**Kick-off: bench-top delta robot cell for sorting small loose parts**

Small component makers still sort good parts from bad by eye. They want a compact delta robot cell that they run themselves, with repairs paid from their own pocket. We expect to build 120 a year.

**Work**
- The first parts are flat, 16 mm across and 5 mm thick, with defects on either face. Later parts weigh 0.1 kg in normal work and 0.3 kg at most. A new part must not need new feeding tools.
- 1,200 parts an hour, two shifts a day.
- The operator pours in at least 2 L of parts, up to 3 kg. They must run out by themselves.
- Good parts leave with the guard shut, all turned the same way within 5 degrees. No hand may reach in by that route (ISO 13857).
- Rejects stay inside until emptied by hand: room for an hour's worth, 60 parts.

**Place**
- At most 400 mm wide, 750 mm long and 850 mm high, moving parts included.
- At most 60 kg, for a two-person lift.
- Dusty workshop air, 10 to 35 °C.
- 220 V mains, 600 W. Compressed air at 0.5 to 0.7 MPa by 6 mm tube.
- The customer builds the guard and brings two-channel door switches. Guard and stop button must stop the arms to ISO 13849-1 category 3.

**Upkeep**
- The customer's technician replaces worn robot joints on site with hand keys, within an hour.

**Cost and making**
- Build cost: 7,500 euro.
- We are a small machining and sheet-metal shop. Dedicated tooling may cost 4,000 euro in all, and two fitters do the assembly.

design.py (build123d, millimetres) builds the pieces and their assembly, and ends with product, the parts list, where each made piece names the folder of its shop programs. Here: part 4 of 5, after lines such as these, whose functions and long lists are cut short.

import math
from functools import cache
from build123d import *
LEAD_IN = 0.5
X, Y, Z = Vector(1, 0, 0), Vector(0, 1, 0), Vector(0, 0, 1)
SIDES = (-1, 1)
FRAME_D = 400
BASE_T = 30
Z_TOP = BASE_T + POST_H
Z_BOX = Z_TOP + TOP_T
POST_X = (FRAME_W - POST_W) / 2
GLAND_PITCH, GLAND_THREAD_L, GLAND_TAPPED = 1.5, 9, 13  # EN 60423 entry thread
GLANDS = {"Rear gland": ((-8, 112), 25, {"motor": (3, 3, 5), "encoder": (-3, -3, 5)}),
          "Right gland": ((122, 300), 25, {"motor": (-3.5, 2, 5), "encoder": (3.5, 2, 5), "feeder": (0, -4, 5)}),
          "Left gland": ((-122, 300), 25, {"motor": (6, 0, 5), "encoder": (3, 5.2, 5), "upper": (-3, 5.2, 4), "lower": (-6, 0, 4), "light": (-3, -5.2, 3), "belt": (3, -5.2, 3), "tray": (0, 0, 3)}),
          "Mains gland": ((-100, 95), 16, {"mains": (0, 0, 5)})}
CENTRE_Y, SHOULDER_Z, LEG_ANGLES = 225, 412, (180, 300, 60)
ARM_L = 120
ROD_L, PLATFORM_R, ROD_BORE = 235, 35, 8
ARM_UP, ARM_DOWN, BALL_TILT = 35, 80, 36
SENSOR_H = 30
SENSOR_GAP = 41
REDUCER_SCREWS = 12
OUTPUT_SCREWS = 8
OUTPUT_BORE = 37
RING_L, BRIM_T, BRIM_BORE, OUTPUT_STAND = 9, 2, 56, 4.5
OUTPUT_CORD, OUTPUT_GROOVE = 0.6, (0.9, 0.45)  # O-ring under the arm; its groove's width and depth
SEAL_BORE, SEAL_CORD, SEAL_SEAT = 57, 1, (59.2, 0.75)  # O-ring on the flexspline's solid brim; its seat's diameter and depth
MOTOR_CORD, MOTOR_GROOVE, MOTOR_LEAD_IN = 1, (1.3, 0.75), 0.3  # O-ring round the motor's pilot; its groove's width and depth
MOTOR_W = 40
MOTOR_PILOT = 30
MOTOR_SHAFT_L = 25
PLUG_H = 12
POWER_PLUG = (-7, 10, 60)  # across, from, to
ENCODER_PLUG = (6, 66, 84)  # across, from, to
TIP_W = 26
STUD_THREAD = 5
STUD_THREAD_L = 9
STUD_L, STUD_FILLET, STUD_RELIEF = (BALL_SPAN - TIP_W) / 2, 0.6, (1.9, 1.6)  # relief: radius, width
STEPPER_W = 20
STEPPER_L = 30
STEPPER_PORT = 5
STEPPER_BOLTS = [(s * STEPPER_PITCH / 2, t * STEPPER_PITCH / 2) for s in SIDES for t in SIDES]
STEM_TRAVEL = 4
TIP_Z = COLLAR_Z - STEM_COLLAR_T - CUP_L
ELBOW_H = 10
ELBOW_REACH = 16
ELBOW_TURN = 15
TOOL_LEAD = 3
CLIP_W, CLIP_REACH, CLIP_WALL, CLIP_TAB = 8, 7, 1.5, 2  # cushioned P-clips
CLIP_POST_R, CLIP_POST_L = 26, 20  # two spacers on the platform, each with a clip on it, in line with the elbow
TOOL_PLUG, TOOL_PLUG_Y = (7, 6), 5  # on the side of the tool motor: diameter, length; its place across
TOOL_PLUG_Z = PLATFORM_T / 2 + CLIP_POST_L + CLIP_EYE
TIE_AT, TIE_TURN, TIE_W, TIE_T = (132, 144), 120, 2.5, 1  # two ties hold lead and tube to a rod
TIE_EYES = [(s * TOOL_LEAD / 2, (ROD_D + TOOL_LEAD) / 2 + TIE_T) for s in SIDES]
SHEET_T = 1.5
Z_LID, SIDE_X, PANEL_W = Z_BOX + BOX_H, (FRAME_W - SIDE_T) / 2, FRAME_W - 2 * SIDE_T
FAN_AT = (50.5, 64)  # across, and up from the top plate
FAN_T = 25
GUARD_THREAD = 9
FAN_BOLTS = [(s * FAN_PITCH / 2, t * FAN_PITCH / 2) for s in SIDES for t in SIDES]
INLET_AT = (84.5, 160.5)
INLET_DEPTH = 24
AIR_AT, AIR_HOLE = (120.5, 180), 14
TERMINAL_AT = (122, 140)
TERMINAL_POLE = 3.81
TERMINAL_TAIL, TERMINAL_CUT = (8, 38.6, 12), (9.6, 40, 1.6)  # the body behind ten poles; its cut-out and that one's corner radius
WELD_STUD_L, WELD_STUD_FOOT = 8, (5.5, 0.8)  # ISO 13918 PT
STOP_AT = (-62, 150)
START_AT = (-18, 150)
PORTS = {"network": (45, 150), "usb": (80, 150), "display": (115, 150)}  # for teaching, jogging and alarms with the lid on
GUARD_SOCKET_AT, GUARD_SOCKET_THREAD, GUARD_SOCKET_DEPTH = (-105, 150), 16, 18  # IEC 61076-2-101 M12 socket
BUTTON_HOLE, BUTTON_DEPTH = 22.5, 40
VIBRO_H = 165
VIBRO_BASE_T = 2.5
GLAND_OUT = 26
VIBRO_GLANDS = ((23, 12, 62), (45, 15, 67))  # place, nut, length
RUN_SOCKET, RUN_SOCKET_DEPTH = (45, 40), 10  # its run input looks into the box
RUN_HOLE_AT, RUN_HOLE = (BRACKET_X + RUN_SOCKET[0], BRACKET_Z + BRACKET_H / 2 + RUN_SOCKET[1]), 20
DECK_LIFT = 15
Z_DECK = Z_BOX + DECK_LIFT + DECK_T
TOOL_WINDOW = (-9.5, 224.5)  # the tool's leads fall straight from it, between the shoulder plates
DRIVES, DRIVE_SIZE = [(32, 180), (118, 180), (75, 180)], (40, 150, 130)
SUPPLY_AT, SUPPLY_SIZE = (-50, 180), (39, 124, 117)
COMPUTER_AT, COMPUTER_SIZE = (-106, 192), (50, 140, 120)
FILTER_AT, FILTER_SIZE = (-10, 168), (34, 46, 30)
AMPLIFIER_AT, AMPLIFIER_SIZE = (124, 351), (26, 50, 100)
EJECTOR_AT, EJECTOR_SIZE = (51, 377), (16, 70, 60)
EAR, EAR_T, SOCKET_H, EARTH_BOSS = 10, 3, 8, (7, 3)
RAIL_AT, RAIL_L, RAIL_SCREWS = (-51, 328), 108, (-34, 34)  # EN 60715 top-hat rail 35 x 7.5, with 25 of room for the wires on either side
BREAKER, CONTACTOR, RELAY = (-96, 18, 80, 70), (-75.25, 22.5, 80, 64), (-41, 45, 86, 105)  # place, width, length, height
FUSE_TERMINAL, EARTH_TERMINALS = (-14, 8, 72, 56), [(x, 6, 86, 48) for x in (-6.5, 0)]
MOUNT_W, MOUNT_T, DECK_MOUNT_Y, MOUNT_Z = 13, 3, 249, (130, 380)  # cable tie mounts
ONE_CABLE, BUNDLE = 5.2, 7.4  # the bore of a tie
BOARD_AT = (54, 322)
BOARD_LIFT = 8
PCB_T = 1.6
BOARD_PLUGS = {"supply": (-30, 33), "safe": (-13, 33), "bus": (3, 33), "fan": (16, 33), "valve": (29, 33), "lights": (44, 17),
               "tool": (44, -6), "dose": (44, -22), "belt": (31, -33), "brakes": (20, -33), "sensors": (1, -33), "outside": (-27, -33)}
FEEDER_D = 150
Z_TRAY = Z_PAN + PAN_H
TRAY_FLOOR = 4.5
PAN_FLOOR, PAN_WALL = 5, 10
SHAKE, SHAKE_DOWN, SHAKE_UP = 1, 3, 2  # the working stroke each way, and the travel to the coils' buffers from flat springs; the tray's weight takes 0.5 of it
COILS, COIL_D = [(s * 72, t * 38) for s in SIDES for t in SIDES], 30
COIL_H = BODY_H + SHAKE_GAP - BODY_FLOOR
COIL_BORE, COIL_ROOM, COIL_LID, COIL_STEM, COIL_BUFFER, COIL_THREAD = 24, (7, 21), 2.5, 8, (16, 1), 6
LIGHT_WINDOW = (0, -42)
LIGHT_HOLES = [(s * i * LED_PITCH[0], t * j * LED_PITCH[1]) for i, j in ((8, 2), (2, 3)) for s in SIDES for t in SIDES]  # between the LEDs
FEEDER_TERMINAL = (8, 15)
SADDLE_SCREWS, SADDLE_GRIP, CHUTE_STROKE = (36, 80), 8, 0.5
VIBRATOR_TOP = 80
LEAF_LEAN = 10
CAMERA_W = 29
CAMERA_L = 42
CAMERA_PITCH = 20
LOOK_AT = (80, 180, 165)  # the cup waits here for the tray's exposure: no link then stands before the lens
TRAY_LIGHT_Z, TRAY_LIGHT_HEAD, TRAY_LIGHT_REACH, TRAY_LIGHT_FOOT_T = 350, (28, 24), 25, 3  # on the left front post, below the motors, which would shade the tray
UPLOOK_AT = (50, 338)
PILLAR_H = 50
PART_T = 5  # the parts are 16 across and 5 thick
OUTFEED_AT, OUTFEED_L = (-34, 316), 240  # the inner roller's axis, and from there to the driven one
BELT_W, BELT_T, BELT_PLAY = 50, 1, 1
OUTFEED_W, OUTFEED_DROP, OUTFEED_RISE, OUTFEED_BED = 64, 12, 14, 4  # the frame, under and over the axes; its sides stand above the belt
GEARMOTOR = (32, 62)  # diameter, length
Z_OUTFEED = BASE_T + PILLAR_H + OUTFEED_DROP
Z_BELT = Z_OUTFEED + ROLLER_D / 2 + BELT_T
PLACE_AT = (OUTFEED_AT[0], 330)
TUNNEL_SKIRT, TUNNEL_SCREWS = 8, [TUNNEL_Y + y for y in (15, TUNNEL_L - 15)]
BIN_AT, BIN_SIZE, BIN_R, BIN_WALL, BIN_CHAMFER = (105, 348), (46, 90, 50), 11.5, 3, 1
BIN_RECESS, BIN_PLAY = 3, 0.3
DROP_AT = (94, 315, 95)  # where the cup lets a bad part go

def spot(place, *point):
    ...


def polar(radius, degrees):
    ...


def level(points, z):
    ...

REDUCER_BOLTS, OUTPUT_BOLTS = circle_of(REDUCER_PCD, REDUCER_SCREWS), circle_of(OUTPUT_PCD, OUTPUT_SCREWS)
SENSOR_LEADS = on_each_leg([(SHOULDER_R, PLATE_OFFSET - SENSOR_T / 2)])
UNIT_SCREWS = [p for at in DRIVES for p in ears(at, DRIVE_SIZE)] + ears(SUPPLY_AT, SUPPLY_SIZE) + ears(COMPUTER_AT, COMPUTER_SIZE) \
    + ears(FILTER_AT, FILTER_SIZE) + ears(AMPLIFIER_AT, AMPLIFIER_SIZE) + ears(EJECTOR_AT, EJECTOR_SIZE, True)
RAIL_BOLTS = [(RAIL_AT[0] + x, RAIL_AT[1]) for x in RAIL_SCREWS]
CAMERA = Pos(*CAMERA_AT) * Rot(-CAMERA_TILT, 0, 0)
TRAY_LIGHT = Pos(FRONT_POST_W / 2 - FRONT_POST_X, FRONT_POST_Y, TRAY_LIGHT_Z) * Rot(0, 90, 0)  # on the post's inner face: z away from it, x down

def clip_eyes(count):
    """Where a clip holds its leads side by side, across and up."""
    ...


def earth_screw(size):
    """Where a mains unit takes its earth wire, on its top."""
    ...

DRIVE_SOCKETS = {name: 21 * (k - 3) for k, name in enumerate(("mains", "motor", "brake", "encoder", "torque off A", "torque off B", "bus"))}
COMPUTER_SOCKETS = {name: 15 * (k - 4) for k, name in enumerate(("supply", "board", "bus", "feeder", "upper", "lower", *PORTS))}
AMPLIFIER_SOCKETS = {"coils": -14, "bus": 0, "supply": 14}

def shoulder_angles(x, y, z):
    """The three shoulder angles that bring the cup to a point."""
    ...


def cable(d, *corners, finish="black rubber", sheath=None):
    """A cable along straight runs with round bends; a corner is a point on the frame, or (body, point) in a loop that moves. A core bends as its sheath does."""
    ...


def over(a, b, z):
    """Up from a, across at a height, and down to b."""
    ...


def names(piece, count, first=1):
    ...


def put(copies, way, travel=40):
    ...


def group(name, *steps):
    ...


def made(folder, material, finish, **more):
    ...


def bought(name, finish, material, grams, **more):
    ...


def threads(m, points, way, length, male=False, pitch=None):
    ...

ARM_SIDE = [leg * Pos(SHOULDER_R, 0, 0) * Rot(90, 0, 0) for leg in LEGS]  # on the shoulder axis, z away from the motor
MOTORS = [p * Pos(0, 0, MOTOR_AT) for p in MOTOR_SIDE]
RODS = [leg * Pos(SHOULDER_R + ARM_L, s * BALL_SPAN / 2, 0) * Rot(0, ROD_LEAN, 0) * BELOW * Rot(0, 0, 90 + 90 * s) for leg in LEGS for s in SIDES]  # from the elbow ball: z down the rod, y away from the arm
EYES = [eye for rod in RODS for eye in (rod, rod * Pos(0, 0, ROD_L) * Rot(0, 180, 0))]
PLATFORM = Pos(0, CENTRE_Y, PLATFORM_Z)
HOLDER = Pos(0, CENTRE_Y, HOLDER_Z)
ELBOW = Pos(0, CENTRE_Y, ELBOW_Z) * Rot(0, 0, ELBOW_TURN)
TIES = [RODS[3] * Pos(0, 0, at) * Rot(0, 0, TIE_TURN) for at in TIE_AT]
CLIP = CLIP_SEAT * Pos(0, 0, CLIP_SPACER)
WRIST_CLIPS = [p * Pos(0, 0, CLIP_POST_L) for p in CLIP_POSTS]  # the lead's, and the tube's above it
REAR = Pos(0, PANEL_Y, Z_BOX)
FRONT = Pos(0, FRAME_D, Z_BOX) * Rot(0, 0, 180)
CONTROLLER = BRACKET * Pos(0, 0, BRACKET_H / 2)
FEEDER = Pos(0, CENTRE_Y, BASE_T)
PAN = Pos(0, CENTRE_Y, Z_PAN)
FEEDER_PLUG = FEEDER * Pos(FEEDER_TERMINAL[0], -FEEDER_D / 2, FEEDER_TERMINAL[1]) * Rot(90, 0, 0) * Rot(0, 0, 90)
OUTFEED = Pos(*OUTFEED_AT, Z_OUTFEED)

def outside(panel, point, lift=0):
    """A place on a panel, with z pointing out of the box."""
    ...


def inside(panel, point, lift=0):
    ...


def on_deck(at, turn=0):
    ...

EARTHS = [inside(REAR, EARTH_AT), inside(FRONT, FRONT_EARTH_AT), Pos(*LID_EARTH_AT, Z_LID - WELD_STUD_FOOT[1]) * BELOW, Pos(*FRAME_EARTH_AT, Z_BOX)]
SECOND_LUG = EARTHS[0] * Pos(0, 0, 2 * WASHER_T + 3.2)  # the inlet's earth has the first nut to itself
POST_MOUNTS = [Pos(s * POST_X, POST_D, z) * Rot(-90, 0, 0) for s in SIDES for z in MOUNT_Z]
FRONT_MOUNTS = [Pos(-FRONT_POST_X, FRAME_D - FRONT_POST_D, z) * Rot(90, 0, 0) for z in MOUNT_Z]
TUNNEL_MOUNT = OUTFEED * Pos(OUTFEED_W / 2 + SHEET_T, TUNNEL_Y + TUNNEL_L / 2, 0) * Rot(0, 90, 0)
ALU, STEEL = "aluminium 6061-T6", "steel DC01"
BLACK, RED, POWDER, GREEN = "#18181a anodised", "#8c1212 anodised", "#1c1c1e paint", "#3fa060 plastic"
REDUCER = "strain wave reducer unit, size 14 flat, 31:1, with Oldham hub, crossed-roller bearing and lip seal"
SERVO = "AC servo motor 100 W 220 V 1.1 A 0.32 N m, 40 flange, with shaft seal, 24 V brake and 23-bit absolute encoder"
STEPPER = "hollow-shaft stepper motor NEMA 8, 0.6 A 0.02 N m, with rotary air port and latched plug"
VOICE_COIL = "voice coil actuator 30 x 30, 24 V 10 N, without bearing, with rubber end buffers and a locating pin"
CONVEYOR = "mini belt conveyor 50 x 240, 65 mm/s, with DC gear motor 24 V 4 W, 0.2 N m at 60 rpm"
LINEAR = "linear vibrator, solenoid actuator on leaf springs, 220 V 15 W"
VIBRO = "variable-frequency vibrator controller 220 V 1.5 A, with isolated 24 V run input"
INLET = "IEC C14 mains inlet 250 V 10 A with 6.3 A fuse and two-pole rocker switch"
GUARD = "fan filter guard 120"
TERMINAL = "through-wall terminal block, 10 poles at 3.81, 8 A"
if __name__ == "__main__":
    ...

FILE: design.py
    SCREWS = {"ISO4762 M8x25": ["Post screw"], "ISO4762 M6x25": ["Front post screw"], "ISO4762 M6x30": ["Carrier screw"], "ISO4762 M6x16": ["Plate screw"],
              "ISO4762 M5x16": ["Feeder screw", "Saddle screw"], "ISO4762 M4x35": ["Fan screw"], "ISO4762 M4x30": ["Vibrator screw"], "ISO4762 M4x20": ["Side screw"],
              "ISO4762 M4x12": ["Motor screw", "Leg screw", "Hanger screw", "Pillar screw", "Tray light screw"], "ISO4762 M4x10": ["Camera bracket screw", "Frame earth screw"],
              "ISO4762 M4x8": ["Deck screw", "Unit screw"], "ISO4762 M3x25": ["Reducer screw"],
              "ISO4762 M3x20": ["Arm screw", "Tray screw"], "ISO4762 M3x16": ["Clip screw"], "ISO4762 M3x10": ["Sensor screw", "Spring root screw", "Spring tip screw"],
              "ISO4762 M3x8": ["Shaft screw", "Camera screw", "Upward camera screw", "Wrist clip screw"], "ISO10642 M3x12": ["Spring post screw"],
              "ISO4762 M2x10": ["Tool motor screw"], "ISO4762 M2x8": ["Cap screw"], "ISO4026 M3x4": ["Holder screw"],
              "ISO7380 M4x10": ["Lid screw"], "ISO7380 M4x8": ["Bracket screw"], "ISO7380 M4x6": ["Rail screw", "Tunnel screw"], "ISO7380 M3x6": ["Board screw", "Backlight screw"],
              "ISO7380 M3x8": ["Socket screw", "Feeder terminal screw"], "ISO10642 M4x12": ["Panel screw", "Magnet screw", "Plunger screw"],
              "ISO2338 6x20": ["Post dowel", "Stop pin"], "ISO2338 5x16": ["Carrier dowel", "Plate dowel"], "ISO2338 2x10": ["Stem pin"], "ISO2338 2x20": ["Key pin"],
              "CLINCH M4": ["Panel nut", "Bracket nut", "Deck nut", "Hanger nut"], "CLINCH M3": ["Socket nut"], "ISO4032 M3": ["Terminal nut"],
              "STUD M4x12": ["Earth stud", "Chute stud"], "STUD M4x10": ["Gate stud", "Controller stud"], "STUD M4x8": ["Front earth stud"],
              "STANDOFF M3x10": ["Board standoff"], "ISO4032 M4": ["Earth nut"], "ISO10511 M4": ["Chute nut", "Gate nut", "Controller nut"], "ISO7089 M4": ["Hanger washer", "Gate washer"]}
    # The ball studs, and the screws of the shoulders, rod ends, tool, tray, tray springs and chute, go in with medium thread locker.
    BRIGHT = ("Socket screw", "Bracket screw", "Cap screw", "Vibrator screw", "Leg screw", "Hanger screw", "Feeder terminal screw", "Tray screw", "Frame earth screw", "Lid screw", "Backlight screw")
    pieces = {
        "Base": made("base", ALU, BLACK), "Rear post": made("rear_post", ALU, BLACK), "Front post": made("front_post", ALU, BLACK), "Top plate": made("top_plate", ALU, BLACK),
        "Carrier": made("carrier", ALU, RED), "Shoulder plate": made("shoulder_plate", ALU, RED), "Motor adapter": made("motor_adapter", ALU, BLACK),
        "Upper arm": made("upper_arm", ALU, RED, threads=threads(STUD_THREAD, [(ARM_L, 0, -TIP_W / 2)], Z, TIP_W)),
        "Ball stud": made("ball_stud", "stainless steel 420", "stainless steel", threads=threads(STUD_THREAD, [(0, 0, -STUD_L)], -Z, STUD_THREAD_L, True)),
        "Rod end": made("rod_end", ALU, RED), "Rod cap": made("rod_cap", ALU, RED), "Liner": made("liner", "acetal (POM)", "black plastic"),
        "Platform": made("platform", "aluminium 7075-T6", RED, threads=[t for a in LEG_ANGLES for t in threads(STUD_THREAD, [spot(Rot(0, 0, a), PLATFORM_R, -TIP_W / 2, 0)], spot(Rot(0, 0, a), 0, 1, 0), TIP_W)]),
        "Nozzle holder": made("nozzle_holder", "brass C360", "brass"), "Nozzle stem": made("nozzle_stem", "stainless steel 303", "stainless steel"),
        "Nozzle spring": made("nozzle_spring", "stainless steel 304", "stainless steel"), "Socket spring": made("socket_spring", "spring steel", "steel"),
        "Tray spring": made("tray_spring", "stainless spring steel 301", "stainless steel", flexible=True),
        "Spring clamp": made("spring_clamp", "stainless steel 304", "stainless steel"), "Spring post": made("spring_post", ALU, "aluminium"),
        "Left side": made("left_side", ALU, BLACK), "Right side": made("right_side", ALU, BLACK), "Lid": made("lid", STEEL, POWDER),
        "Rear panel": made("rear_panel", STEEL, POWDER), "Front panel": made("front_panel", STEEL, POWDER), "Deck": made("deck", "galvanised steel DX51D", "zinc steel"),
        "Controller bracket": made("controller_bracket", "stainless steel 304", "stainless steel"), "Camera bracket": made("camera_bracket", STEEL, POWDER),
        "IO board": made("io_board", "FR4", "green plastic"), "Backlight board": made("backlight_board", "FR4", "white plastic"),
        "Feeder body": made("feeder_body", ALU, BLACK), "Feeder pan": made("feeder_pan", ALU, RED),
        "Tray": made("tray", "acetal (POM)", "white plastic"),  # natural, unpigmented and translucent: the backlight shines through its floor
        "Hopper rear": made("hopper_rear", STEEL, POWDER), "Hopper left": made("hopper_left", STEEL, POWDER), "Hopper right": made("hopper_right", STEEL, POWDER),
        "Hopper slide": made("hopper_slide", STEEL, POWDER), "Hopper front": made("hopper_front", STEEL, POWDER),
        "Hopper hanger": made("hopper_hanger", STEEL, POWDER), "Hopper leg": made("hopper_leg", STEEL, POWDER),
        "Gate": made("gate", STEEL, POWDER), "Chute": made("chute", STEEL, POWDER), "Chute saddle": made("chute_saddle", ALU, BLACK),
        "Outfeed tunnel": made("outfeed_tunnel", STEEL, POWDER), "Reject bin": made("reject_bin", "acetal (POM)", "white plastic"),

        "Output bearing": bought(REDUCER, "steel", "steel", 130), "Flexspline": bought(REDUCER, "steel", "steel", 40), "Wave generator": bought(REDUCER, "steel", "steel", 50),
        "Circular spline": bought(REDUCER, "steel", "steel", 80, threads=threads(3, level(OUTPUT_BOLTS, -OUTPUT_STAND), Z, 7)),
        "Motor housing": bought(SERVO, "#1e1e20 paint", "aluminium", 140), "Motor stator": bought(SERVO, "copper", "steel", 170),
        "Motor rotor": bought(SERVO, "steel", "steel", 90, threads=threads(3, [(0, 0, -MOTOR_SHAFT_L)], Z, 8)),
        "Motor front bearing": bought(SERVO, "steel", "steel", 7), "Motor rear bearing": bought(SERVO, "steel", "steel", 4), "Motor brake": bought(SERVO, "zinc steel", "steel", 120),
        "Motor encoder": bought(SERVO, "green plastic", "FR4", 12), "Encoder cap": bought(SERVO, "black plastic", "PBT-GF30", 22), "Encoder cap head": bought(SERVO, "zinc steel", "steel", 0.3),
        "Power plug": bought(SERVO, "black plastic", "PBT-GF30", 10), "Encoder plug": bought(SERVO, "black plastic", "PBT-GF30", 5),
        **{name: {"bought": f"ORING {bore}x{cord}", "material": "rubber NBR"}
           for name, bore, cord in (("Adapter seal", SEAL_BORE, SEAL_CORD), ("Motor seal", MOTOR_PILOT, MOTOR_CORD), ("Output seal", OUTPUT_BORE, OUTPUT_CORD))},
        "Conveyor frame": bought(CONVEYOR, "aluminium", "aluminium", 350, threads=[t for s in SIDES for t in threads(4, [(s * OUTFEED_W / 2, y, 0) for y in TUNNEL_SCREWS], X * -s, (OUTFEED_W - BELT_W) / 2 - BELT_PLAY)]),
        "Idler roller": bought(CONVEYOR, "steel", "aluminium", 55), "Drive roller": bought(CONVEYOR, "steel", "aluminium", 60),
        "Conveyor belt": bought(CONVEYOR, "#2f6b45 plastic", "TPU", 32), "Conveyor motor": bought(CONVEYOR, "zinc steel", "steel", 190),
        "Home sensor": bought("flat inductive proximity sensor 24 V NPN, 4 mm on all metals", "black plastic", "PBT-GF30", 15),
        "Stop sleeve": bought("urethane sleeve 10 x 8 for a 6 mm pin, 90 Shore A", "black rubber", "TPU", 0.5),
        "Upper buffer": bought("rubber buffer 20 x 25 with M6 stud", "black rubber", "rubber NR", 14, threads=threads(6, [(0, 0, 0)], -Z, 10, True)),
        **{name: bought(f"cable gland M{thread} x {GLAND_PITCH}, EN 62444, with slit insert for leads of {', '.join(str(d) for _, _, d in leads.values())} mm", "black plastic", "PA6 V0", round(0.7 * thread),
                        threads=threads(thread, [(0, 0, 0)], -Z, GLAND_THREAD_L, True, GLAND_PITCH)) for name, (_, thread, leads) in GLANDS.items()},
        "Deck grommet": bought("short sleeve grommet for a 25 mm hole", "black rubber", "rubber EPDM", 1.5),
        "Earth lug": bought("ring terminal M4", "zinc steel", "copper", 0.4), "Earth washer": bought("toothed lock washer DIN 6798 A 4.3", "zinc steel", "spring steel", 0.2),
        "Rod": bought("carbon fibre tube 10 x 8, cut to 203", "#202022 plastic", "carbon fibre", 9),
        "Rod tie": bought("double-loop cable tie 2.5", "black plastic", "PA6", 0.3), "Clip spacer": bought("plain spacer 6 x 6 for M3", "black plastic", "PA6", 0.2),
        "Lead clip": bought("cushioned P-clip for two 3 mm leads, M3", "black plastic", "PA6", 0.8), "Wrist clip": bought("cushioned P-clip for a 3 mm lead, M3", "black plastic", "PA6", 0.5),
        **{name: bought("adhesive cable tie mount 13 x 13 with tie", "black plastic", "PA6", 1) for name in ("Cable mount", "Bundle mount")},
        "Lid earth stud": bought("weld stud ISO 13918 PT M4 x 8", "copper", "steel", 0.8, threads=threads(4, [(0, 0, WELD_STUD_FOOT[1])], Z, WELD_STUD_L - WELD_STUD_FOOT[1], True)),
        "Earth terminal": bought("protective earth terminal for top-hat rail, six clamps of 2.5 mm2", "green plastic", "PA6 V0", 22),
        "Fuse terminal": bought("fuse terminal for top-hat rail, with 6.3 A slow fuse 5 x 20", "dark grey plastic", "PA6 V0", 18),
        "Tool motor": bought(STEPPER, "#1e1e20 paint", "steel", 48, threads=threads(2, level(STEPPER_BOLTS, 0), Z, 4) + threads(5, [(0, 0, STEPPER_L)], Z, STEPPER_PORT)),
        "Tool shaft": bought(STEPPER, "steel", "steel", 14), "Tool motor bearing": bought(STEPPER, "steel", "steel", 2), "Tool plug": bought(STEPPER, "black plastic", "PA6", 0.6),
        "Air elbow": bought("push-in elbow M5 for 3 mm tube", "white plastic", "PBT-GF30", 3, threads=threads(5, [(0, 0, 0)], -Z, 4, True)),
        "Suction cup": bought("flat suction cup 15", "black rubber", "rubber NBR", 1),
        "Fan": bought("fan 120 x 25, 24 V 4 W", "black plastic", "PBT-GF30", 160),
        "Fan guard": bought(GUARD, "#2a2a2d plastic", "ABS", 45, threads=threads(4, level(FAN_BOLTS, 0), Z, GUARD_THREAD)), "Filter mat": bought(GUARD, "#101010 plastic", "foam", 2),
        "Mains inlet": bought(INLET, "#2a2a2d plastic", "PA6-GF30 V0", 30), "Mains rocker": bought(INLET, "#d02820 plastic", "PC V0", 2),
        "Terminal block": bought(TERMINAL, GREEN, "PA6 V0", 16), "Feeder terminal": bought(TERMINAL, GREEN, "PA6 V0", 16),
        **{name: bought(f"{kind} panel coupler 22 mm", "black plastic", "PA6", 20, threads=threads(22, [(0, 0, 0)], -Z, 14, True, 1))
           for name, kind in (("Network port", "RJ45"), ("USB port", "USB-A"), ("Display port", "HDMI"))},
        "Guard socket": bought("M12 panel socket, 4 poles 24 V 4 A", "chrome", "brass", 22, threads=threads(GUARD_SOCKET_THREAD, [(0, 0, 0)], -Z, 10, True, 1.5)),
        "Guard socket nut": bought("panel nut M16 x 1.5", "chrome", "brass", 3, threads=threads(GUARD_SOCKET_THREAD, [(0, 0, 0)], Z, 3, False, 1.5)),
        "Air inlet": bought("bulkhead push-in union for 6 mm tube", "chrome", "brass", 24, threads=threads(AIR_HOLE, [(0, 0, 0)], -Z, 14, True, 1)),
        "Air inlet nut": bought("bulkhead nut M14 x 1", "chrome", "brass", 4, threads=threads(AIR_HOLE, [(0, 0, 0)], Z, 4, False, 1)),
        "Stop button": bought("emergency stop button 22 mm, two NC contacts 24 V", "#d02820 plastic", "PA6", 45, threads=threads(22, [(0, 0, 0)], -Z, 14, True, 1)),
        "Start button": bought("start and reset push button 22 mm, NO contact 24 V", "green plastic", "PA6", 30, threads=threads(22, [(0, 0, 0)], -Z, 14, True, 1)),
        "Button nut": bought("panel nut M22 x 1", "black plastic", "PA6", 2, threads=threads(22, [(0, 0, 0)], Z, 5, False, 1)),
        "Vibrator controller": bought(VIBRO, "#232325 paint", "aluminium", 480), "Controller base": bought(VIBRO, "aluminium", "aluminium", 65), "Controller bezel": bought(VIBRO, "aluminium", "aluminium", 30),
        "Servo drive": bought("servo drive 220 V 100 W 1.6 A, 5.8 A peak, with two-channel safe torque off and encoder battery", "dark grey plastic", "PC-ABS V0", 750),
        "Power supply": bought("enclosed power supply 220 V to 24 V 12 A 290 W", "aluminium", "aluminium", 620),
        "Vision controller": bought("fanless vision and motion controller 24 V 25 W", "aluminium", "aluminium", 950),
        "Mains filter": bought("mains filter 250 V 6 A", "zinc steel", "steel", 90),
        "Coil amplifier": bought("four-channel voice coil amplifier 24 V 4 x 0.6 A, 1.5 A peak, with RS-485 input", "dark grey paint", "aluminium", 150),
        "Vacuum ejector": bought("vacuum ejector with 24 V 1 W valve, filter and vacuum switch", "light grey plastic", "PBT-GF30", 95),
        "Rail": bought("top-hat rail 35 x 7.5", "zinc steel", "steel", 32), "Breaker": bought("two-pole circuit breaker 250 V C6, in one module", "white plastic", "PA6 V0", 120),
        "Contactor": bought("two-pole contactor 250 V 20 A with NC mirror contact, coil 24 V 2 W", "light grey plastic", "PA6 V0", 150),
        "Safety relay": bought("safety relay 24 V, PL e, with two two-channel inputs, monitored reset and feedback input, and output groups of two and three contacts of 8 A at 24 V DC", "yellow plastic", "PA6 V0", 320),
        **{name: bought(f"hexagon spacer M{m} x {length}, male and female", "chrome", "brass", grams, threads=threads(m, [(0, 0, 0)], -Z, 2 * m, True) + threads(m, [(0, 0, length)], -Z, 2.5 * m))
           for name, m, length, grams in (("Deck spacer", 4, DECK_LIFT, 5), ("Pillar", 4, PILLAR_H, 17), ("Clip post", 3, CLIP_POST_L, 4))},
        "Voice coil magnet": bought(VOICE_COIL, "zinc steel", "steel", 85, threads=threads(4, [(0, 0, 0)], Z, COIL_THREAD)),
        "Voice coil plunger": bought(VOICE_COIL, "copper", "aluminium", 22, threads=threads(4, [(0, 0, COIL_H)], -Z, 9)), "Voice coil buffer": bought(VOICE_COIL, "black rubber", "rubber NBR", 0.2),
        "Vibrator base": bought(LINEAR, POWDER, "cast iron", 560), "Vibrator magnet": bought(LINEAR, POWDER, "steel", 430), "Vibrator foot": bought(LINEAR, "zinc steel", "steel", 2),
        "Vibrator top": bought(LINEAR, "aluminium", "aluminium", 150, threads=threads(5, [(0, y, VIBRATOR_TOP) for y in SADDLE_SCREWS], -Z, 11)),
        "Vibrator leaf": bought(LINEAR, "blackened steel", "spring steel", 10, flexible=True), "Vibrator clamp": bought(LINEAR, "zinc steel", "steel", 5), "Vibrator cheek": bought(LINEAR, "zinc steel", "steel", 38),
        "Cheek head": bought(LINEAR, "zinc steel", "steel", 0.9),
        "Tray camera": bought("5 megapixel USB camera 5 V 2 W with 8 mm C-mount lens", "black paint", "aluminium", 130, threads=threads(3, [(-CAMERA_W / 2, 0, s * CAMERA_PITCH / 2) for s in SIDES], X, 6)),
        "Upward camera": bought("1.3 megapixel USB camera 5 V 1 W with lens", "black paint", "aluminium", 55),
        "Square light": bought("square LED light 62 mm, 24 V 3 W", "black paint", "aluminium", 95),
        "Tray light": bought("LED spotlight 24 V 3 W 300 lm, 60 degree beam, on a swivel foot", "black paint", "aluminium", 50),
        **{name: {"bought": size, **({"finish": "zinc steel"} if name in BRIGHT else {})} for size, uses in SCREWS.items() for name in uses},
    }

    AXES = [spot(Rot(0, 0, a), 0, 1, 0) for a in LEG_ANGLES]  # toward each motor
    ROD_WAYS = [Vector(spot(p, 0, 0, 1)) - p.position for p in RODS]
    CHUTE_WAY = (0, *polar(1, LEAF_LEAN))
    bodies = {"frame": ["Base-1"]}
    for k in (1, 2, 3):
        bodies[f"arm {k}"] = [f"Upper arm-{k}", f"Circular spline-{k}", f"Output seal-{k}", *names("Arm screw", OUTPUT_SCREWS, OUTPUT_SCREWS * (k - 1) + 1), f"Ball stud-{4 * k - 3}", f"Ball stud-{4 * k - 1}"]
        bodies[f"rotor {k}"] = [f"Motor rotor-{k}", f"Wave generator-{k}", f"Shaft screw-{k}"]
    for k in range(1, 7):
        bodies[f"rod {k}"] = [f"Rod-{k}", *names("Rod end", 2, 2 * k - 1), *names("Rod cap", 2, 2 * k - 1), *names("Liner", 4, 4 * k - 3),
                              *names("Socket spring", 2, 2 * k - 1), *names("Cap screw", 4, 4 * k - 3)]
    bodies["rod 4"] += names("Rod tie", 2)
    bodies["platform"] = ["Platform-1", "Tool motor-1", *names("Tool motor bearing", 2), "Tool plug-1", "Air elbow-1", *names("Tool motor screw", 4), *names("Ball stud", 12)[1::2],
                          *names("Clip post", 2), *names("Wrist clip", 2), "Wrist clip screw-1"]

    bodies["spindle"] = ["Tool shaft-1", "Nozzle holder-1", "Holder screw-1", "Stem pin-1", "Nozzle spring-1"]
    bodies["nozzle"] = ["Nozzle stem-1", "Key pin-1", "Suction cup-1"]
    bodies["tray"] = ["Feeder pan-1", "Tray-1", "Backlight board-1", *names("Backlight screw", len(LIGHT_HOLES)), *names("Spring clamp", 4, 5), *names("Spring tip screw", 8), *names("Spring post screw", 8),
                      *(n for piece in ("Voice coil plunger", "Plunger screw", "Tray screw", "Spring post") for n in names(piece, 4))]
    bodies["chute"] = ["Vibrator top-1", "Chute saddle-1", "Chute-1", *names("Vibrator clamp", 2, 5), *names("Saddle screw", 2), *names("Chute stud", 4), *names("Chute nut", 4)]
    bodies["drive roller"], bodies["idler"], bodies["bin"] = ["Drive roller-1"], ["Idler roller-1"], ["Reject bin-1"]

    # A shoulder's range is its own; the controller keeps the three together inside the room between posts, hopper and tray.
    joints = []
    for k, (place, axis) in enumerate(zip(ARM_SIDE, AXES), 1):
        joints += [{"name": f"shoulder {k}", "type": "hinge", "on": "frame", "moves": f"arm {k}", "at": tuple(place.position), "axis": axis, "range": [-ARM_UP, ARM_DOWN]},
                   {"name": f"motor {k}", "type": "hinge", "on": "frame", "moves": f"rotor {k}", "at": tuple(MOTORS[k - 1].position), "axis": axis}]
    joints += [{"name": f"elbow {k + 1}", "type": "ball", "on": f"arm {k // 2 + 1}", "moves": f"rod {k + 1}", "at": tuple(p.position), "axis": AXES[k // 2], "range": [-BALL_TILT, BALL_TILT]} for k, p in enumerate(RODS)]
    joints += [
        {"name": "wrist", "type": "ball", "on": "rod 1", "moves": "platform", "at": tuple(EYES[1].position), "axis": AXES[0], "range": [-BALL_TILT, BALL_TILT]},
        {"name": "tool", "type": "hinge", "on": "platform", "moves": "spindle", "at": tuple(PLATFORM.position), "axis": Z, "range": [-180, 180]},
        {"name": "buffer", "type": "slide", "on": "spindle", "moves": "nozzle", "at": tuple(HOLDER.position), "axis": Z, "range": [0, STEM_TRAVEL]},
        {"name": "shake", "type": "slide", "on": "frame", "moves": "tray", "at": tuple(PAN.position), "axis": Z, "range": [-SHAKE_DOWN, SHAKE_UP]},  # coils out of step also rock the tray
        {"name": "dose", "type": "slide", "on": "frame", "moves": "chute", "at": (0, 56, BASE_T + 62), "axis": CHUTE_WAY, "range": [-CHUTE_STROKE, CHUTE_STROKE]},  # it swings on two leaves
        {"name": "outfeed", "type": "hinge", "on": "frame", "moves": "drive roller", "at": spot(OUTFEED, 0, OUTFEED_L, 0), "axis": -X},
        {"name": "idler", "type": "hinge", "on": "frame", "moves": "idler", "at": tuple(OUTFEED.position), "axis": -X},
        # The bin is guided only by its recess; above this it is free in the hand.
        {"name": "bin off", "type": "slide", "on": "frame", "moves": "bin", "at": (*BIN_AT, BASE_T), "axis": Z, "range": [0, BIN_RECESS - LEAD_IN], "lifts_off": True},
    ]

    deck_nuts, rail_units = names("Deck nut", len(UNIT_SCREWS + RAIL_BOLTS)), ["Breaker-1", "Contactor-1", "Safety relay-1", "Fuse terminal-1", *names("Earth terminal", 2)]
    joins = [
        *([f"Post dowel-{k + 1}", f"Rear post-{k // 2 % 2 + 1}", "press"] for k in range(8)),
        *([f"Plate dowel-{k + 1}", f"Shoulder plate-{k // 2 + 1}", "press"] for k in range(6)),
        ["Carrier dowel-1", "Carrier-1", "press"],
        *([f"Stop pin-{k}", f"{piece}-{k}", "press"] for k in (1, 2, 3) for piece in ("Shoulder plate", "Stop sleeve")),
        *([f"Rod end-{k + 1}", f"Rod-{k // 2 + 1}", "glue"] for k in range(12)),  # epoxy, cured in a length jig
        *([n, "Rod-4", "tie"] for n in names("Rod tie", 2)), ["Stem pin-1", "Nozzle holder-1", "press"], ["Key pin-1", "Nozzle stem-1", "press"],
        ["Suction cup-1", "Nozzle stem-1", "press"],  # stretched over the barb
        *([f"Cable mount-{k + 1}", f"Rear post-{k // 2 + 1}", "glue"] for k in range(4)), *([n, "Front post-1", "glue"] for n in names("Bundle mount", 2)), ["Bundle mount-3", "Deck-1", "glue"],
        ["Cable mount-5", "Outfeed tunnel-1", "glue"],
        *([n, "Rear panel-1", "press"] for n in names("Panel nut", 4) + names("Socket nut", 2) + names("Bracket nut", 2) + ["Earth stud-1"]),
        *([n, "Front panel-1", "press"] for n in names("Panel nut", 4, 5) + ["Front earth stud-1"]),
        *([n, "Deck-1", "press"] for n in names("Board standoff", 4) + names("Deck grommet", 5) + deck_nuts),
        *([f"Hanger nut-{k + 1}", f"Hopper hanger-{k // 4 + 1}", "press"] for k in range(8)),
        *([n, "Controller bracket-1", "press"] for n in names("Controller stud", 2)),  # studs of the hard grade for stainless sheet
        ["Lid earth stud-1", "Lid-1", "weld"],  # capacitor discharge, which leaves the outer face unmarked
        *([n, "Rail-1", "snap"] for n in rail_units),
        *([n, "Chute-1", "press"] for n in names("Chute stud", 4)), *([n, "Hopper front-1", "press"] for n in names("Gate stud", 2)),
        *([f"Hopper {a}-1", f"Hopper {b}-1", "weld"] for a in ("left", "right") for b in ("rear", "front")),  # TIG, from outside
        *(["Hopper slide-1", f"Hopper {wall}-1", "weld"] for wall in ("left", "right", "rear")),  # TIG stitches from inside, ground flush; the gaps between them vent the room behind
        ["Hopper hanger-1", "Hopper left-1", "weld"], ["Hopper hanger-2", "Hopper right-1", "weld"],
    ]

    def shoulder(k):
        out, back, each = Vector(AXES[k - 1]), -Vector(AXES[k - 1]), lambda piece, count: names(piece, count, count * (k - 1) + 1)
        motor = [f"{piece}-{k}" for piece in ("Motor housing", "Motor stator", "Motor rotor", "Motor front bearing", "Motor rear bearing", "Motor brake", "Motor encoder", "Encoder cap", "Power plug", "Encoder plug")]
        return group(f"shoulder {k}", f"Shoulder plate-{k}", put(each("Plate dowel", 2), Z), put(f"Stop pin-{k}", back), put(f"Stop sleeve-{k}", back),
                     put([f"{piece}-{k}" for piece in ("Output bearing", "Flexspline", "Circular spline", "Wave generator")], out),
                     put(f"Adapter seal-{k}", out), put(f"Motor adapter-{k}", out), put(each("Reducer screw", REDUCER_SCREWS), out), put(f"Motor seal-{k}", out),
                     put(motor + each("Encoder cap head", 2), out, 60), put(each("Motor screw", 2), out, 120), put(f"Shaft screw-{k}", back), put(f"Output seal-{k}", back),
                     put(f"Upper arm-{k}", back), put(each("Arm screw", OUTPUT_SCREWS), back),
                     put(f"Home sensor-{k}", back), put(each("Sensor screw", 2), back))

    def close(eye, way):
        """Spring, liner and stud go into the rod end in grease; the cap, with its liner, is screwed down against the spring."""
        outward = Vector(spot(EYES[eye - 1], 0, 40, 0)) - EYES[eye - 1].position
        return [*(put(copy, way, 20) for copy in (f"Socket spring-{eye}", f"Liner-{2 * eye - 1}", f"Ball stud-{eye}")),
                group(f"cap {eye}", f"Rod cap-{eye}", put(f"Liner-{2 * eye}", -way, 15)), put(f"@cap {eye}", way, 15),
                {"put": names("Cap screw", 2, 2 * eye - 1), "path": [[round(v, 4) for v in move] for move in (way * -40, outward)]}]

    def link(k):
        way = ROD_WAYS[k - 1]
        return group(f"link {k}", f"Rod-{k}", put(f"Rod end-{2 * k - 1}", -way), put(f"Rod end-{2 * k}", way), *close(2 * k - 1, -way), *close(2 * k, way),
                     *([{"put": names("Rod tie", 2), "in_place": "tied"}] if k == 4 else []))

    def hang(k):
        """A link's two studs are driven into arm and platform by their sockets, through the key windows."""
        return put(f"@link {k}", Vector(AXES[(k - 1) // 2]) * SIDES[(k - 1) % 2], 15)

    def tray_spring_with_post(k):
        return group(f"tray spring {k}", f"Spring post-{k}", put(f"Tray spring-{k}", -Z), put(f"Spring clamp-{k + 4}", -Z), put(names("Spring tip screw", 2, 2 * k - 1), -Z))

    def earth(k, way, fastener):
        return [put(copy, way, 20) for copy in (f"Earth washer-{k}", f"Earth lug-{k}", fastener)]

    order = [
        *(group(f"post {k}", f"Rear post-{k}", put(names("Post dowel", 2, 2 * k - 1), -Z), put(names("Post dowel", 2, 2 * k + 3), Z)) for k in (1, 2)),
        group("stand", "Base-1", put("@post 1", Z), put("@post 2", Z), put(names("Post screw", 4), -Z, 50), put(names("Front post", 2), Z), put(names("Front post screw", 4), -Z, 50)),
        {"put": ["@stand"]}, put(names("Cable mount", 4), Y, 20), put(names("Bundle mount", 2), -Y, 20),
        put("Tray light-1", X), put(names("Tray light screw", 2), X),
        group("feeder", "Feeder body-1", *(put([f"Voice coil magnet-{k}", f"Voice coil plunger-{k}", *names("Voice coil buffer", 2, 2 * k - 1)], Z) for k in range(1, 5)),
              put(names("Magnet screw", 4), -Z), put("Feeder terminal-1", -Y), put(names("Feeder terminal screw", 2), -Y)),
        put("@feeder", Z), put(names("Feeder screw", 4), Z, 80), *(step for k in range(1, 5) for step in (tray_spring_with_post(k), put(f"@tray spring {k}", Z))),
        put(names("Spring clamp", 4), Z), put(names("Spring root screw", 8), Z), put("Feeder pan-1", Z), put(names("Spring post screw", 8), Z), put(names("Plunger screw", 4), Z),
        put("Backlight board-1", Z), put(names("Backlight screw", len(LIGHT_HOLES)), Z), put("Tray-1", Z), put(names("Tray screw", 4), Z),
        put("Upward camera-1", Z), put(names("Upward camera screw", 2), Z), put(names("Pillar", 8), Z), put("Square light-1", Z),
        group("outfeed", ["Conveyor frame-1", "Idler roller-1", "Drive roller-1", "Conveyor belt-1", "Conveyor motor-1"], put("Outfeed tunnel-1", Z),
              put(names("Tunnel screw", 2), -X), put(names("Tunnel screw", 2, 3), X), put("Cable mount-5", X)),
        put("@outfeed", Z), put(names("Pillar screw", 8), Z), put("Reject bin-1", Z),
        *(shoulder(k) for k in (1, 2, 3)),
        group("delta", "Carrier-1", put("Carrier dowel-1", Z), *(step for k in (1, 2, 3) for step in (put(f"@shoulder {k}", -Z, 20), put(names("Plate screw", 2, 2 * k - 1), Z))),
              put("Clip spacer-1", -Z), put("Lead clip-1", -Z), put("Clip screw-1", -Z)),
        group("camera", "Camera bracket-1", put("Tray camera-1", X), put(names("Camera screw", 2), -X)),
        *(link(k) for k in range(1, 7)),
        group("stem", "Nozzle stem-1", put("Key pin-1", Z)),
        group("head", "Platform-1", put(["Tool motor-1", "Tool shaft-1", *names("Tool motor bearing", 2), "Tool plug-1"], Z), put(names("Tool motor screw", 4), -Z),
              *(put(copy, Z) for copy in ("Clip post-1", "Wrist clip-1", "Clip post-2", "Wrist clip-2", "Wrist clip screw-1")),
              put("Air elbow-1", Z), put("Nozzle holder-1", -Z), put("Holder screw-1", -X), put("Nozzle spring-1", -Z), put("@stem", -Z), put("Stem pin-1", Y), put("Suction cup-1", -Z)),
        group("robot", "Top plate-1", put([f"{name}-1" for name in GLANDS], -Z), put(names("Upper buffer", 3), -Z), put("@delta", -Z), put(names("Carrier screw", 6), Z),
              put("@camera", Y, 80), put(names("Camera bracket screw", 2), -Z, 80), hang(1), put("@head", AXES[0], 15), *(hang(k) for k in range(2, 7))),
        put("@robot", Z, 380), put(names("Post screw", 4, 5) + names("Front post screw", 4, 5), Z), *earth(4, Z, "Frame earth screw-1"),
        put(["Left side-1", "Right side-1"], Z),  # their screws are tightened once both panels are in
        *({"put": names("Side screw", 3, first), "path": [[0, 0, -40], [s * 60, 0, 0]]} for first, s in ((1, -1), (4, 1))),
        put(["Vibrator base-1", "Vibrator magnet-1", "Vibrator top-1", *names("Vibrator leaf", 2), *names("Vibrator clamp", 6), *names("Vibrator cheek", 2), *names("Cheek head", 8),
             *names("Vibrator foot", 4)], -Y, 140),
        *({"put": names("Vibrator screw", 2, first), "path": [[0, 0, 31], [s * 40, 0, 0]]} for first, s in ((1, -1), (3, 1))), put("Chute saddle-1", Z), put(names("Saddle screw", 2), Z),
        group("chute", "Chute-1", put(names("Chute stud", 4), Z)), put("@chute", Z, 15), put(names("Chute nut", 4), -Z, 10),
        put(names("Hopper leg", 2), -Y, 70), put(names("Leg screw", 4), Z),
        *(group(f"hanger {k}", f"Hopper hanger-{k}", put(names("Hanger nut", 4, 4 * k - 3), way)) for k, way in ((1, X), (2, -X))),
        group("hopper", "Hopper front-1", put(names("Gate stud", 2), -Y), put(["Hopper left-1", "Hopper right-1"], -Y), put("Hopper rear-1", -Y), put("Hopper slide-1", Z, 140), put("@hanger 1", -Z), put("@hanger 2", -Z),
              put("Gate-1", Y), put(names("Gate washer", 2), Y), put(names("Gate nut", 2), Y)),
        put("@hopper", Z, 30), *(put(names(piece, 4, first), way, 20) for piece in ("Hanger washer", "Hanger screw") for first, way in ((1, -X), (5, X))),
        put(names("Deck spacer", 6), Z),
        group("deck", "Deck-1", put(names("Board standoff", 4) + deck_nuts, -Z), put(names("Deck grommet", 5) + ["Bundle mount-3"], Z),
              put("Rail-1", Z), put(names("Rail screw", 2), Z), put(rail_units, Z),
              put([*names("Servo drive", 3), "Power supply-1", "Vision controller-1", "Mains filter-1", "Coil amplifier-1", "Vacuum ejector-1", "IO board-1"], Z),
              put(names("Unit screw", len(UNIT_SCREWS)) + names("Board screw", 4), Z)),
        put("@deck", Z, 200), put(names("Deck screw", 6), Z),
        group("rear", "Rear panel-1", put(names("Panel nut", 2), X), put(names("Panel nut", 2, 3), -X), put(names("Socket nut", 2) + names("Bracket nut", 2), Y), put("Earth stud-1", -Y),
              *earth(1, Y, "Earth nut-1"), put("Earth lug-5", Y), put("Earth nut-4", Y), put(["Fan guard-1", "Filter mat-1"], -Y), put("Fan-1", Y), put(names("Fan screw", 4), Y), put(["Mains inlet-1", "Mains rocker-1"], -Y),
              put(["Terminal block-1", "Air inlet-1"], -Y), put(names("Socket screw", 4), -Y), put(names("Terminal nut", 2) + ["Air inlet nut-1"], Y)),
        put("@rear", -Y, 90), put(names("Panel screw", 2), -X), put(names("Panel screw", 2, 3), X),
        group("controller", "Controller bracket-1", put(names("Controller stud", 2), -X), put(["Controller base-1", "Vibrator controller-1", "Controller bezel-1"], X), put(names("Controller nut", 2), X)),
        put("@controller", -Y, 80), put(names("Bracket screw", 2), -Y),
        group("front", "Front panel-1", put(names("Panel nut", 2, 5), -X), put(names("Panel nut", 2, 7), X), put("Front earth stud-1", Y), *earth(2, -Y, "Earth nut-2"),
              put(["Stop button-1", "Start button-1", "Network port-1", "USB port-1", "Display port-1", "Guard socket-1"], Y, 60), put(names("Button nut", 5) + ["Guard socket nut-1"], -Y, 60)),
        put("@front", Y, 60), put(names("Panel screw", 2, 5), X), put(names("Panel screw", 2, 7), -X),
        group("lid", "Lid-1", put("Lid earth stud-1", -Z), *earth(3, -Z, "Earth nut-3")), put("@lid", Z), put(names("Lid screw", 6), Z),
    ]

    # Mains, 220 V 3 A: inlet with 6.3 A fuse and switch > filter > breaker > 24 V supply, and contactor > three servo drives (1.6 A each, 5.8 A peak) and vibrator controller (> vibrator, 0.1 A).
    # Earth: inlet > stud on the rear panel > the two terminals on the rail, and so the deck. The first terminal has a wire each to front panel, lid and top plate;
    # the second to the three drives, the supply, the filter and the vibrator controller. Motors and vibrator take it from these by a core of their leads.
    # Threads and screw seats are masked from anodising and powder, so that sides, posts and base are bonded to the top plate.
    # 24 V 12 A, from the supply: vision controller (1 A), safety relay (0.3 A), I/O board (2.9 A) and, through a 6.3 A fuse and the relay, the coil amplifier (2.4 A, 6 A peak): 10.2 A at the peak.
    # Each servo drive: one lead for motor and brake, one for the absolute encoder; its brake output switches 24 V 0.3 A that comes through the safety relay and the I/O board.
    # I/O board: tool motor (its own driver, 0.6 A), outfeed belt (0.2 A), three home sensors, fan, ejector valve and vacuum switch, backlight, square light, tray light (each light switched alone),
    # and the vibrator controller's run input (24 V 10 mA), so that the hopper feeds only when the tray camera finds too few parts.
    # The ten outside terminals are isolated from all this: their 24 V 0.25 A comes from a short-proof converter with a fuse of its own, and their three inputs and two outputs pass optocouplers.
    # Vision controller: both cameras (5 V by USB), the drives' bus, the I/O board, the coil amplifier (RS-485: start, stop, and each coil's amplitude and phase),
    # and the network, USB and display ports of the front panel. Coil amplifier: the four voice coils, by the feeder's terminal.
    # The safety relay reads the stop button and the user's guard on two channels each, ISO 13849-1 category 3; the frame is open, and the guard's two switches come by the guard socket.
    # Either opens three contacts: torque off A and torque off B, each in a lead of its own to all three drives, and the 24 V of coil amplifier, brakes, tool motor, belt and the hopper's run input.
    # The 6.3 A fuse feeds this third contact, and a bridge on the relay takes its output to the amplifier's lead and the I/O board's: 4.1 A, and 7.7 A at the peak.
    # So an open guard stops every axis and closes the brakes, but leaves the drives on the mains.
    # The stop button also opens one more, for the contactor's coil. The start button resets the relay only while the contactor's mirror contact shows that it fell.
    def socket(at, size, y, turned=False):
        return (at[0] + y, at[1], Z_DECK + size[2] + SOCKET_H) if turned else (at[0], at[1] + y, Z_DECK + size[2] + SOCKET_H)

    def ends(at, size, turned=False):
        return [socket(at, size, s * size[1] / 3, turned) for s in SIDES]

    def clamp_of(unit, side, x=0):
        return unit[0] + x, RAIL_AT[1] + side * (unit[2] / 2 - 8), Z_DECK + unit[3] - 18

    def aside(point, dx=0, dy=0):
        return point[0] + dx, point[1] + dy, point[2]

    def shifted(point, z):
        return point[0], point[1], z

    on_drive = [{name: socket(at, DRIVE_SIZE, y) for name, y in DRIVE_SOCKETS.items()} for at in DRIVES]
    on_computer = {name: socket(COMPUTER_AT, COMPUTER_SIZE, y) for name, y in COMPUTER_SOCKETS.items()}
    on_board = {name: (BOARD_AT[0] + x, BOARD_AT[1] + y, Z_DECK + BOARD_LIFT + PCB_T) for name, (x, y) in BOARD_PLUGS.items()}
    supply_in, supply_out = ends(SUPPLY_AT, SUPPLY_SIZE)
    filter_in, filter_out = ends(FILTER_AT, FILTER_SIZE)
    on_amplifier = {name: socket(AMPLIFIER_AT, AMPLIFIER_SIZE, y) for name, y in AMPLIFIER_SOCKETS.items()}
    vacuum_port, air_port = ends(EJECTOR_AT, EJECTOR_SIZE, True)
    HIGH, MIDDLE, LOW, UNDER = Z_LID - 10, Z_LID - 20, Z_DECK + 75, Z_TOP - 46
    rear_holes, right_holes, left_holes, mains_holes = ({name: (at[0] + x, at[1] + y, UNDER) for name, (x, y, _) in leads.items()} for at, _, leads in GLANDS.values())
    inlet_back = spot(inside(REAR, INLET_AT), 0, 0, INLET_DEPTH - SHEET_T)
    rear_lug, front_lug, lid_lug, frame_lug = (spot(p, 4.3, 0, 3) for p in EARTHS)
    second_lug = spot(SECOND_LUG, -4.3, 0, 1)
    earth_clamps, unit_clamps = ([aside(clamp_of(unit, s), 0, dy) for s in SIDES for dy in (-8 * s, -2 * s, 4 * s)] for unit in EARTH_TERMINALS)
    unit_earths = [spot(on_deck(at) * Pos(0, 0, EARTH_BOSS[1]), *earth_screw(size)) for at, size in ((SUPPLY_AT, SUPPLY_SIZE), (FILTER_AT, FILTER_SIZE), *((at, DRIVE_SIZE) for at in DRIVES))]
    cables = []

    for k, gland in enumerate((rear_holes, right_holes, left_holes)):
        for (x, _, end), name, reach in zip((POWER_PLUG, ENCODER_PLUG), ("motor", "encoder"), (40, 28)):
            start, turn = (spot(MOTORS[k], x, -(MOTOR_W + PLUG_H) / 2, z) for z in (end, end + reach))
            cables.append(cable(5, start, turn, *over(gland[name], on_drive[k][name], HIGH)))
    for k, (x, y) in enumerate(SENSOR_LEADS):
        top, gap = (x, CENTRE_Y + y, SHOULDER_Z + SENSOR_GAP + SENSOR_H), Z_BOX + 8
        rise = (TOOL_WINDOW[0] + math.copysign(4, x), TOOL_WINDOW[1] + math.copysign(4, y), gap)
        cables.append(cable(2.5, top, shifted(top, gap), *over(rise, aside(on_board["sensors"], 4 * k - 4), HIGH)))

    def through_deck(start, dx, height):
        """Down to the tie on the deck, which takes the pull, and on through the window."""
        x, z = TOOL_WINDOW[0] + dx, Z_DECK + MOUNT_T + BUNDLE / 2 + 0.5
        return *over(start, (x, DECK_MOUNT_Y + 23, z), height), (x, TOOL_WINDOW[1], z)

    def beside(mounts, bore, dx=0, out=0):
        """Where a cable runs up a post, through its ties."""
        return spot(mounts[0], dx, 0, MOUNT_T + bore / 2 + 0.5 + out)[:2]

    def to_the_rod(start, side, height):
        """Down between the shoulders to the clip, and in a wide loop behind the second arm's rods to the upper tie."""
        eye, across = clip_eyes(2)[SIDES.index(side)], side * TOOL_LEAD / 2
        x, y, z = spot(CLIP, 0, *eye)
        loop = [(x, y - 12, z), (-9 + across, 144, 374 + across), (69 + across, 87 + across, 389 + across)]
        return (*through_deck(start, across, height), (x, TOOL_WINDOW[1], z), *(spot(CLIP, s * CLIP_W / 2, *eye) for s in (1, -1)), *(("frame", p) for p in loop),
                *on_rod(side, (TIES[0], -14), (TIES[0], -TIE_W / 2)))

    def on_rod(side, *places):
        return [("rod 4", spot(tie, *TIE_EYES[SIDES.index(side)], z)) for tie, z in places]

    def on_platform(place, *points):
        return [("platform", spot(place, *p)) for p in points]

    def into_clip(clip, reach):
        return on_platform(clip, *((x, *clip_eyes(1)[0]) for x in (reach, CLIP_W / 2)))

    # The air tube, 3 x 2 polyurethane, is one length: sleeved beside the motor's lead as far as the lower tie, and bare from there. Each crosses the wrist in a loop of its own.
    plug_end, clip_line = STEPPER_W / 2 + TOOL_PLUG[1], TOOL_PLUG_Y / math.tan(math.radians(ELBOW_TURN))
    cables += [
        cable(TOOL_LEAD, *to_the_rod(on_board["tool"], 1, LOW + 75), *on_rod(1, (TIES[1], TIE_W / 2), (TIES[1], 15)), *on_platform(PLATFORM, (86, -20, 19)), *into_clip(WRIST_CLIPS[0], 32),
              *on_platform(PLATFORM, *((x, TOOL_PLUG_Y, TOOL_PLUG_Z) for x in (clip_line, plug_end)))),
        cable(TOOL_LEAD, *to_the_rod(vacuum_port, -1, LOW + 32), *on_rod(-1, (TIES[1], TIE_W / 2))),
        cable(TOOL_LEAD, *on_rod(-1, (TIES[1], TIE_W / 2), (TIES[1], 15)), *on_platform(PLATFORM, (78, -41, 23), (98, 22, 23)), *into_clip(WRIST_CLIPS[1], 12),
              *on_platform(ELBOW, (ELBOW_REACH, 0, ELBOW_H)), finish="white plastic"),
        cable(6, spot(inside(REAR, AIR_AT), 0, 0, 16.5), (AIR_AT[0], 300, Z_BOX + AIR_AT[1]), (88, 345, Z_BOX + AIR_AT[1] - 40), shifted(air_port, air_port[2] + 25), air_port, finish="blue plastic"),
    ]

    glands = [spot(CONTROLLER, VIBRO_BASE_T + x, -GLAND_OUT, -VIBRO_H / 2 - length) for x, _, length in VIBRO_GLANDS]
    LEFT_RUN, RIGHT_RUN, FLOOR_RUN = beside(POST_MOUNTS, ONE_CABLE), beside(POST_MOUNTS[2:], ONE_CABLE), BASE_T + 5
    vibro_mains, run_input = (glands[0], shifted(glands[0], UNDER), mains_holes["mains"], shifted(mains_holes["mains"], HIGH)), spot(outside(REAR, RUN_HOLE_AT), 0, 0, -RUN_SOCKET_DEPTH)
    cables += [
        cable(5, *vibro_mains, shifted(clamp_of(CONTACTOR, -1, -5), HIGH), clamp_of(CONTACTOR, -1, -5)),
        cable(2.5, *vibro_mains, shifted(aside(clamp_of(CONTACTOR, -1, -5), 0, -30), HIGH), shifted(unit_clamps[3], HIGH), unit_clamps[3], finish="green plastic", sheath=5),
        cable(3, run_input, aside(run_input, 0, 24), (-20, 96, Z_DECK + 152), (4, 270, Z_DECK + 152), shifted(on_board["dose"], Z_DECK + 152), on_board["dose"]),
        cable(5, glands[1], shifted(glands[1], 467), (-78, 70, 484), (-84, 116, 488), (-116, 156, 486), (-POST_X, 150, 445), (*LEFT_RUN, 405),
              (*LEFT_RUN, FLOOR_RUN + 2), (-70, 128, FLOOR_RUN + 2), (-50, 90, BASE_T + 45), (-15, 64, BASE_T + 54)),
        cable(5, spot(FEEDER_PLUG, 0, -12, 12), spot(FEEDER_PLUG, 0, -12, 32), (70, 120, FLOOR_RUN), (110, 116, FLOOR_RUN), (*RIGHT_RUN, 75), (*RIGHT_RUN, 440), (POST_X, 170, UNDER - 8),
              *over(right_holes["feeder"], on_amplifier["coils"], MIDDLE)),
    ]
    # The leads of upward camera, square light and belt pass under the conveyor, clear of the bin, and climb the left front post.
    uplook, light = (UPLOOK_AT[0] - 15, UPLOOK_AT[1], BASE_T + 16), (UPLOOK_AT[0] - 22, UPLOOK_AT[1] + 6, BASE_T + PILLAR_H)
    belt_tie = spot(TUNNEL_MOUNT, 0, 0, MOUNT_T + ONE_CABLE / 2 + 0.5)
    belt = [(belt_tie[0], OUTFEED_AT[1] + OUTFEED_L - GEARMOTOR[0] / 2, Z_OUTFEED), (belt_tie[0], FRAME_D + 30, Z_OUTFEED), (belt_tie[0], FRAME_D + 8, BASE_T + 32), (OUTFEED_AT[0], 372, BASE_T + 32)]
    for start, d, in_tie, name, end in (([uplook], 4, (0, -1.6), "lower", on_computer["lower"]), ([light, shifted(light, BASE_T + 24)], 3, (-1.5, 1.5), "light", on_board["lights"]),
                                        (belt, 3, (1.5, 1.5), "belt", on_board["belt"])):
        post, (_, y, z) = beside(FRONT_MOUNTS, BUNDLE, *in_tie), start[-1]
        cables.append(cable(d, *start, (OUTFEED_AT[0] - OUTFEED_W, y, z), (*post, z), (*post, UNDER - 35), *over(left_holes[name], end, MIDDLE + d)))
    cables += [
        cable(4, spot(CAMERA, 0, 0, CAMERA_L / 2), spot(CAMERA, 0, 0, CAMERA_L / 2 + 22), (-10, 392, 500), (-70, 388, 490), (-110, 350, UNDER), *over(left_holes["upper"], on_computer["upper"], MIDDLE)),
        cable(3, spot(TRAY_LIGHT, -6, 0, TRAY_LIGHT_REACH), spot(TRAY_LIGHT, -89, 0, TRAY_LIGHT_REACH), *over(left_holes["tray"], aside(on_board["lights"], 0, -4), MIDDLE + 6)),
        cable(6, inlet_back, aside(inlet_back, 0, 26), (0, 84, 670), shifted(filter_in, 640), filter_in),
        *(cable(2.5, *way, finish="green plastic") for way in (
            (aside(inlet_back, -8), aside(inlet_back, -8, 16), aside(rear_lug, 0, 36), rear_lug),
            (second_lug, aside(second_lug, 0, 50), shifted(aside(earth_clamps[0], 0, -60), second_lug[2]), shifted(earth_clamps[0], second_lug[2]), earth_clamps[0]),
            over(frame_lug, earth_clamps[1], LOW + 50),
            (front_lug, aside(front_lug, 0, -12), shifted(earth_clamps[5], front_lug[2] - 18), earth_clamps[5]),
            (lid_lug, shifted(lid_lug, MIDDLE - 5), (-125, 315, LOW + 70), (-110, 330, LOW + 25), (-60, 345, LOW + 38), shifted(earth_clamps[3], LOW + 38), earth_clamps[3]),  # slack to lay the lid aside
            *(over(screw, unit_clamps[n], Z_DECK + 148 + 3 * n) for screw, n in zip(unit_earths, (1, 2, 0, 5, 4))))),
        cable(6, *over(filter_out, clamp_of(BREAKER, 1), MIDDLE)),
        cable(5, *over(clamp_of(BREAKER, -1, -4), supply_in, MIDDLE - 10)),
        cable(5, *over(clamp_of(BREAKER, -1, 4), clamp_of(CONTACTOR, 1, -7), LOW + 20)),
        cable(5, *over(clamp_of(CONTACTOR, -1, 4), on_drive[0]["mains"], HIGH - 6)),
        *(cable(d, *over(aside(on_drive[a][name], 0, 5), aside(on_drive[b][name], 0, -5), MIDDLE)) for a, b in ((0, 2), (2, 1)) for name, d in (("mains", 5), ("bus", 4), ("brake", 3), ("torque off A", 3), ("torque off B", 3))),
        *(cable(3, *over(clamp_of(RELAY, -1, x), aside(on_drive[0][name], 0, -5), z)) for name, x, z in (("torque off A", -12, MIDDLE - 2), ("torque off B", -6, MIDDLE - 7))),
        cable(4, *over(on_computer["bus"], aside(on_drive[0]["bus"], 0, -5), MIDDLE)),
        cable(3, *over(on_board["brakes"], aside(on_drive[1]["brake"], 0, 5), MIDDLE)),
        cable(4, *over(on_computer["board"], on_board["bus"], MIDDLE - 8)),
        cable(4, *over(on_computer["feeder"], on_amplifier["bus"], MIDDLE - 4)),
        *(cable(4, back, aside(back, 0, -24), shifted(aside(on_computer[name], 0, 50), MIDDLE - 5), shifted(on_computer[name], MIDDLE - 5), on_computer[name])
          for name, at in PORTS.items() for back in [spot(outside(FRONT, at), 0, 0, -BUTTON_DEPTH)]),
        *(cable(4, *over(aside(supply_out, 0, 7 * k - 10), end, MIDDLE - 10)) for k, end in enumerate((on_computer["supply"], on_board["supply"], clamp_of(RELAY, -1), clamp_of(FUSE_TERMINAL, -1)))),
        cable(4, *over(clamp_of(FUSE_TERMINAL, 1), clamp_of(RELAY, -1, 18), Z_DECK + 128)),
        cable(4, *over(clamp_of(RELAY, -1, 12), on_amplifier["supply"], Z_DECK + 156)),
        cable(3, *over(clamp_of(RELAY, 1, 18), on_board["safe"], Z_DECK + 120)),
        cable(3, *over(clamp_of(RELAY, -1, -18), clamp_of(CONTACTOR, 1, 1), Z_DECK + 125)),  # the coil
        cable(3, *over(clamp_of(CONTACTOR, 1, 7), clamp_of(RELAY, 1, -6), Z_DECK + 118)),  # the mirror contact
        cable(3, *over(on_board["valve"], (*EJECTOR_AT, Z_DECK + EJECTOR_SIZE[2]), LOW + 15)),
        cable(3, *over(aside(on_board["lights"], 0, 4), aside(on_amplifier["coils"], -5), Z_DECK + 128)),  # the backlight's pair joins the feeder's lead at its plug
        cable(2.5, spot(inside(REAR, FAN_AT), -56, -44, FAN_T), spot(inside(REAR, FAN_AT), -56, -44, FAN_T + 14), (0, 100, Z_DECK + 145), shifted(on_board["fan"], Z_DECK + 145), on_board["fan"]),
        cable(5, spot(outside(REAR, TERMINAL_AT), 0, 0, -TERMINAL_TAIL[2]), spot(inside(REAR, TERMINAL_AT), 0, 0, 32), (100, 88, MIDDLE - 4), (96, 270, MIDDLE - 4), shifted(on_board["outside"], MIDDLE - 4), on_board["outside"]),
        *(cable(3, back, (back[0], y, back[2]), (clamp_of(RELAY, 1, x)[0], y, back[2]), shifted(clamp_of(RELAY, 1, x), back[2] - 12), clamp_of(RELAY, 1, x))
          for at, depth, x, y in ((STOP_AT, BUTTON_DEPTH, 6, 336), (START_AT, BUTTON_DEPTH, 12, 342), (GUARD_SOCKET_AT, GUARD_SOCKET_DEPTH, 0, 330)) for back in [spot(outside(FRONT, at), 0, 0, -depth)]),
    ]
    inner_terminal = (FEEDER_TERMINAL[0], TERMINAL_TAIL[2] - FEEDER_D / 2, FEEDER_TERMINAL[1])
    for k, (x, y) in enumerate(COILS):
        start, side = spot(FEEDER, *aside(inner_terminal, math.copysign((2 if y > 0 else 4) * TERMINAL_POLE, x))), math.copysign(COIL_D / 2, x)
        cables.append(cable(3, start, shifted((start[0], CENTRE_Y + y), start[2]), (x - side, CENTRE_Y + y, start[2])))
    cables.append(cable(3, spot(FEEDER, *inner_terminal), spot(FEEDER, *LIGHT_WINDOW, FEEDER_TERMINAL[1]), ("tray", spot(PAN, *LIGHT_WINDOW, PAN_FLOOR))))

    def go(x, y, z, seconds, **more):
        return {"move": {**shoulder_angles(x, y, z), **more}, "seconds": seconds}

    PICK_Z, PLACE_Z, CLEAR_Z, TOUCH = Z_TRAY + TRAY_FLOOR + PART_T, Z_BELT + PART_T, 135, 1.5
    # The delta steps aside while chute and tray shake and the tray camera looks; then a bad part goes to the bin and a good one to the belt, which takes it out.
    show = [go(*LOOK_AT, 0.4), *({"move": {"shake": s * SHAKE, "dose": s * CHUTE_STROKE}, "seconds": 0.1} for s in (1, -1, 1, -1, 0))]
    for pick, (*goal, z), turn in (((-65, 235), DROP_AT, -90), ((85, 205), (*PLACE_AT, PLACE_Z), 180)):
        show += [go(*pick, CLEAR_Z, 0.45, tool=0), go(*pick, PICK_Z - TOUCH, 0.3, buffer=TOUCH), go(*pick, CLEAR_Z, 0.3, buffer=0), go(*UPLOOK_AT, CLEAR_Z, 0.5, tool=turn / 2),
                 go(*goal, CLEAR_Z, 0.4, tool=turn), go(*goal, z, 0.3), go(*goal, CLEAR_Z, 0.3)]
    show.append(go(0, CENTRE_Y, TIP_Z, 0.5, tool=0, outfeed=180))
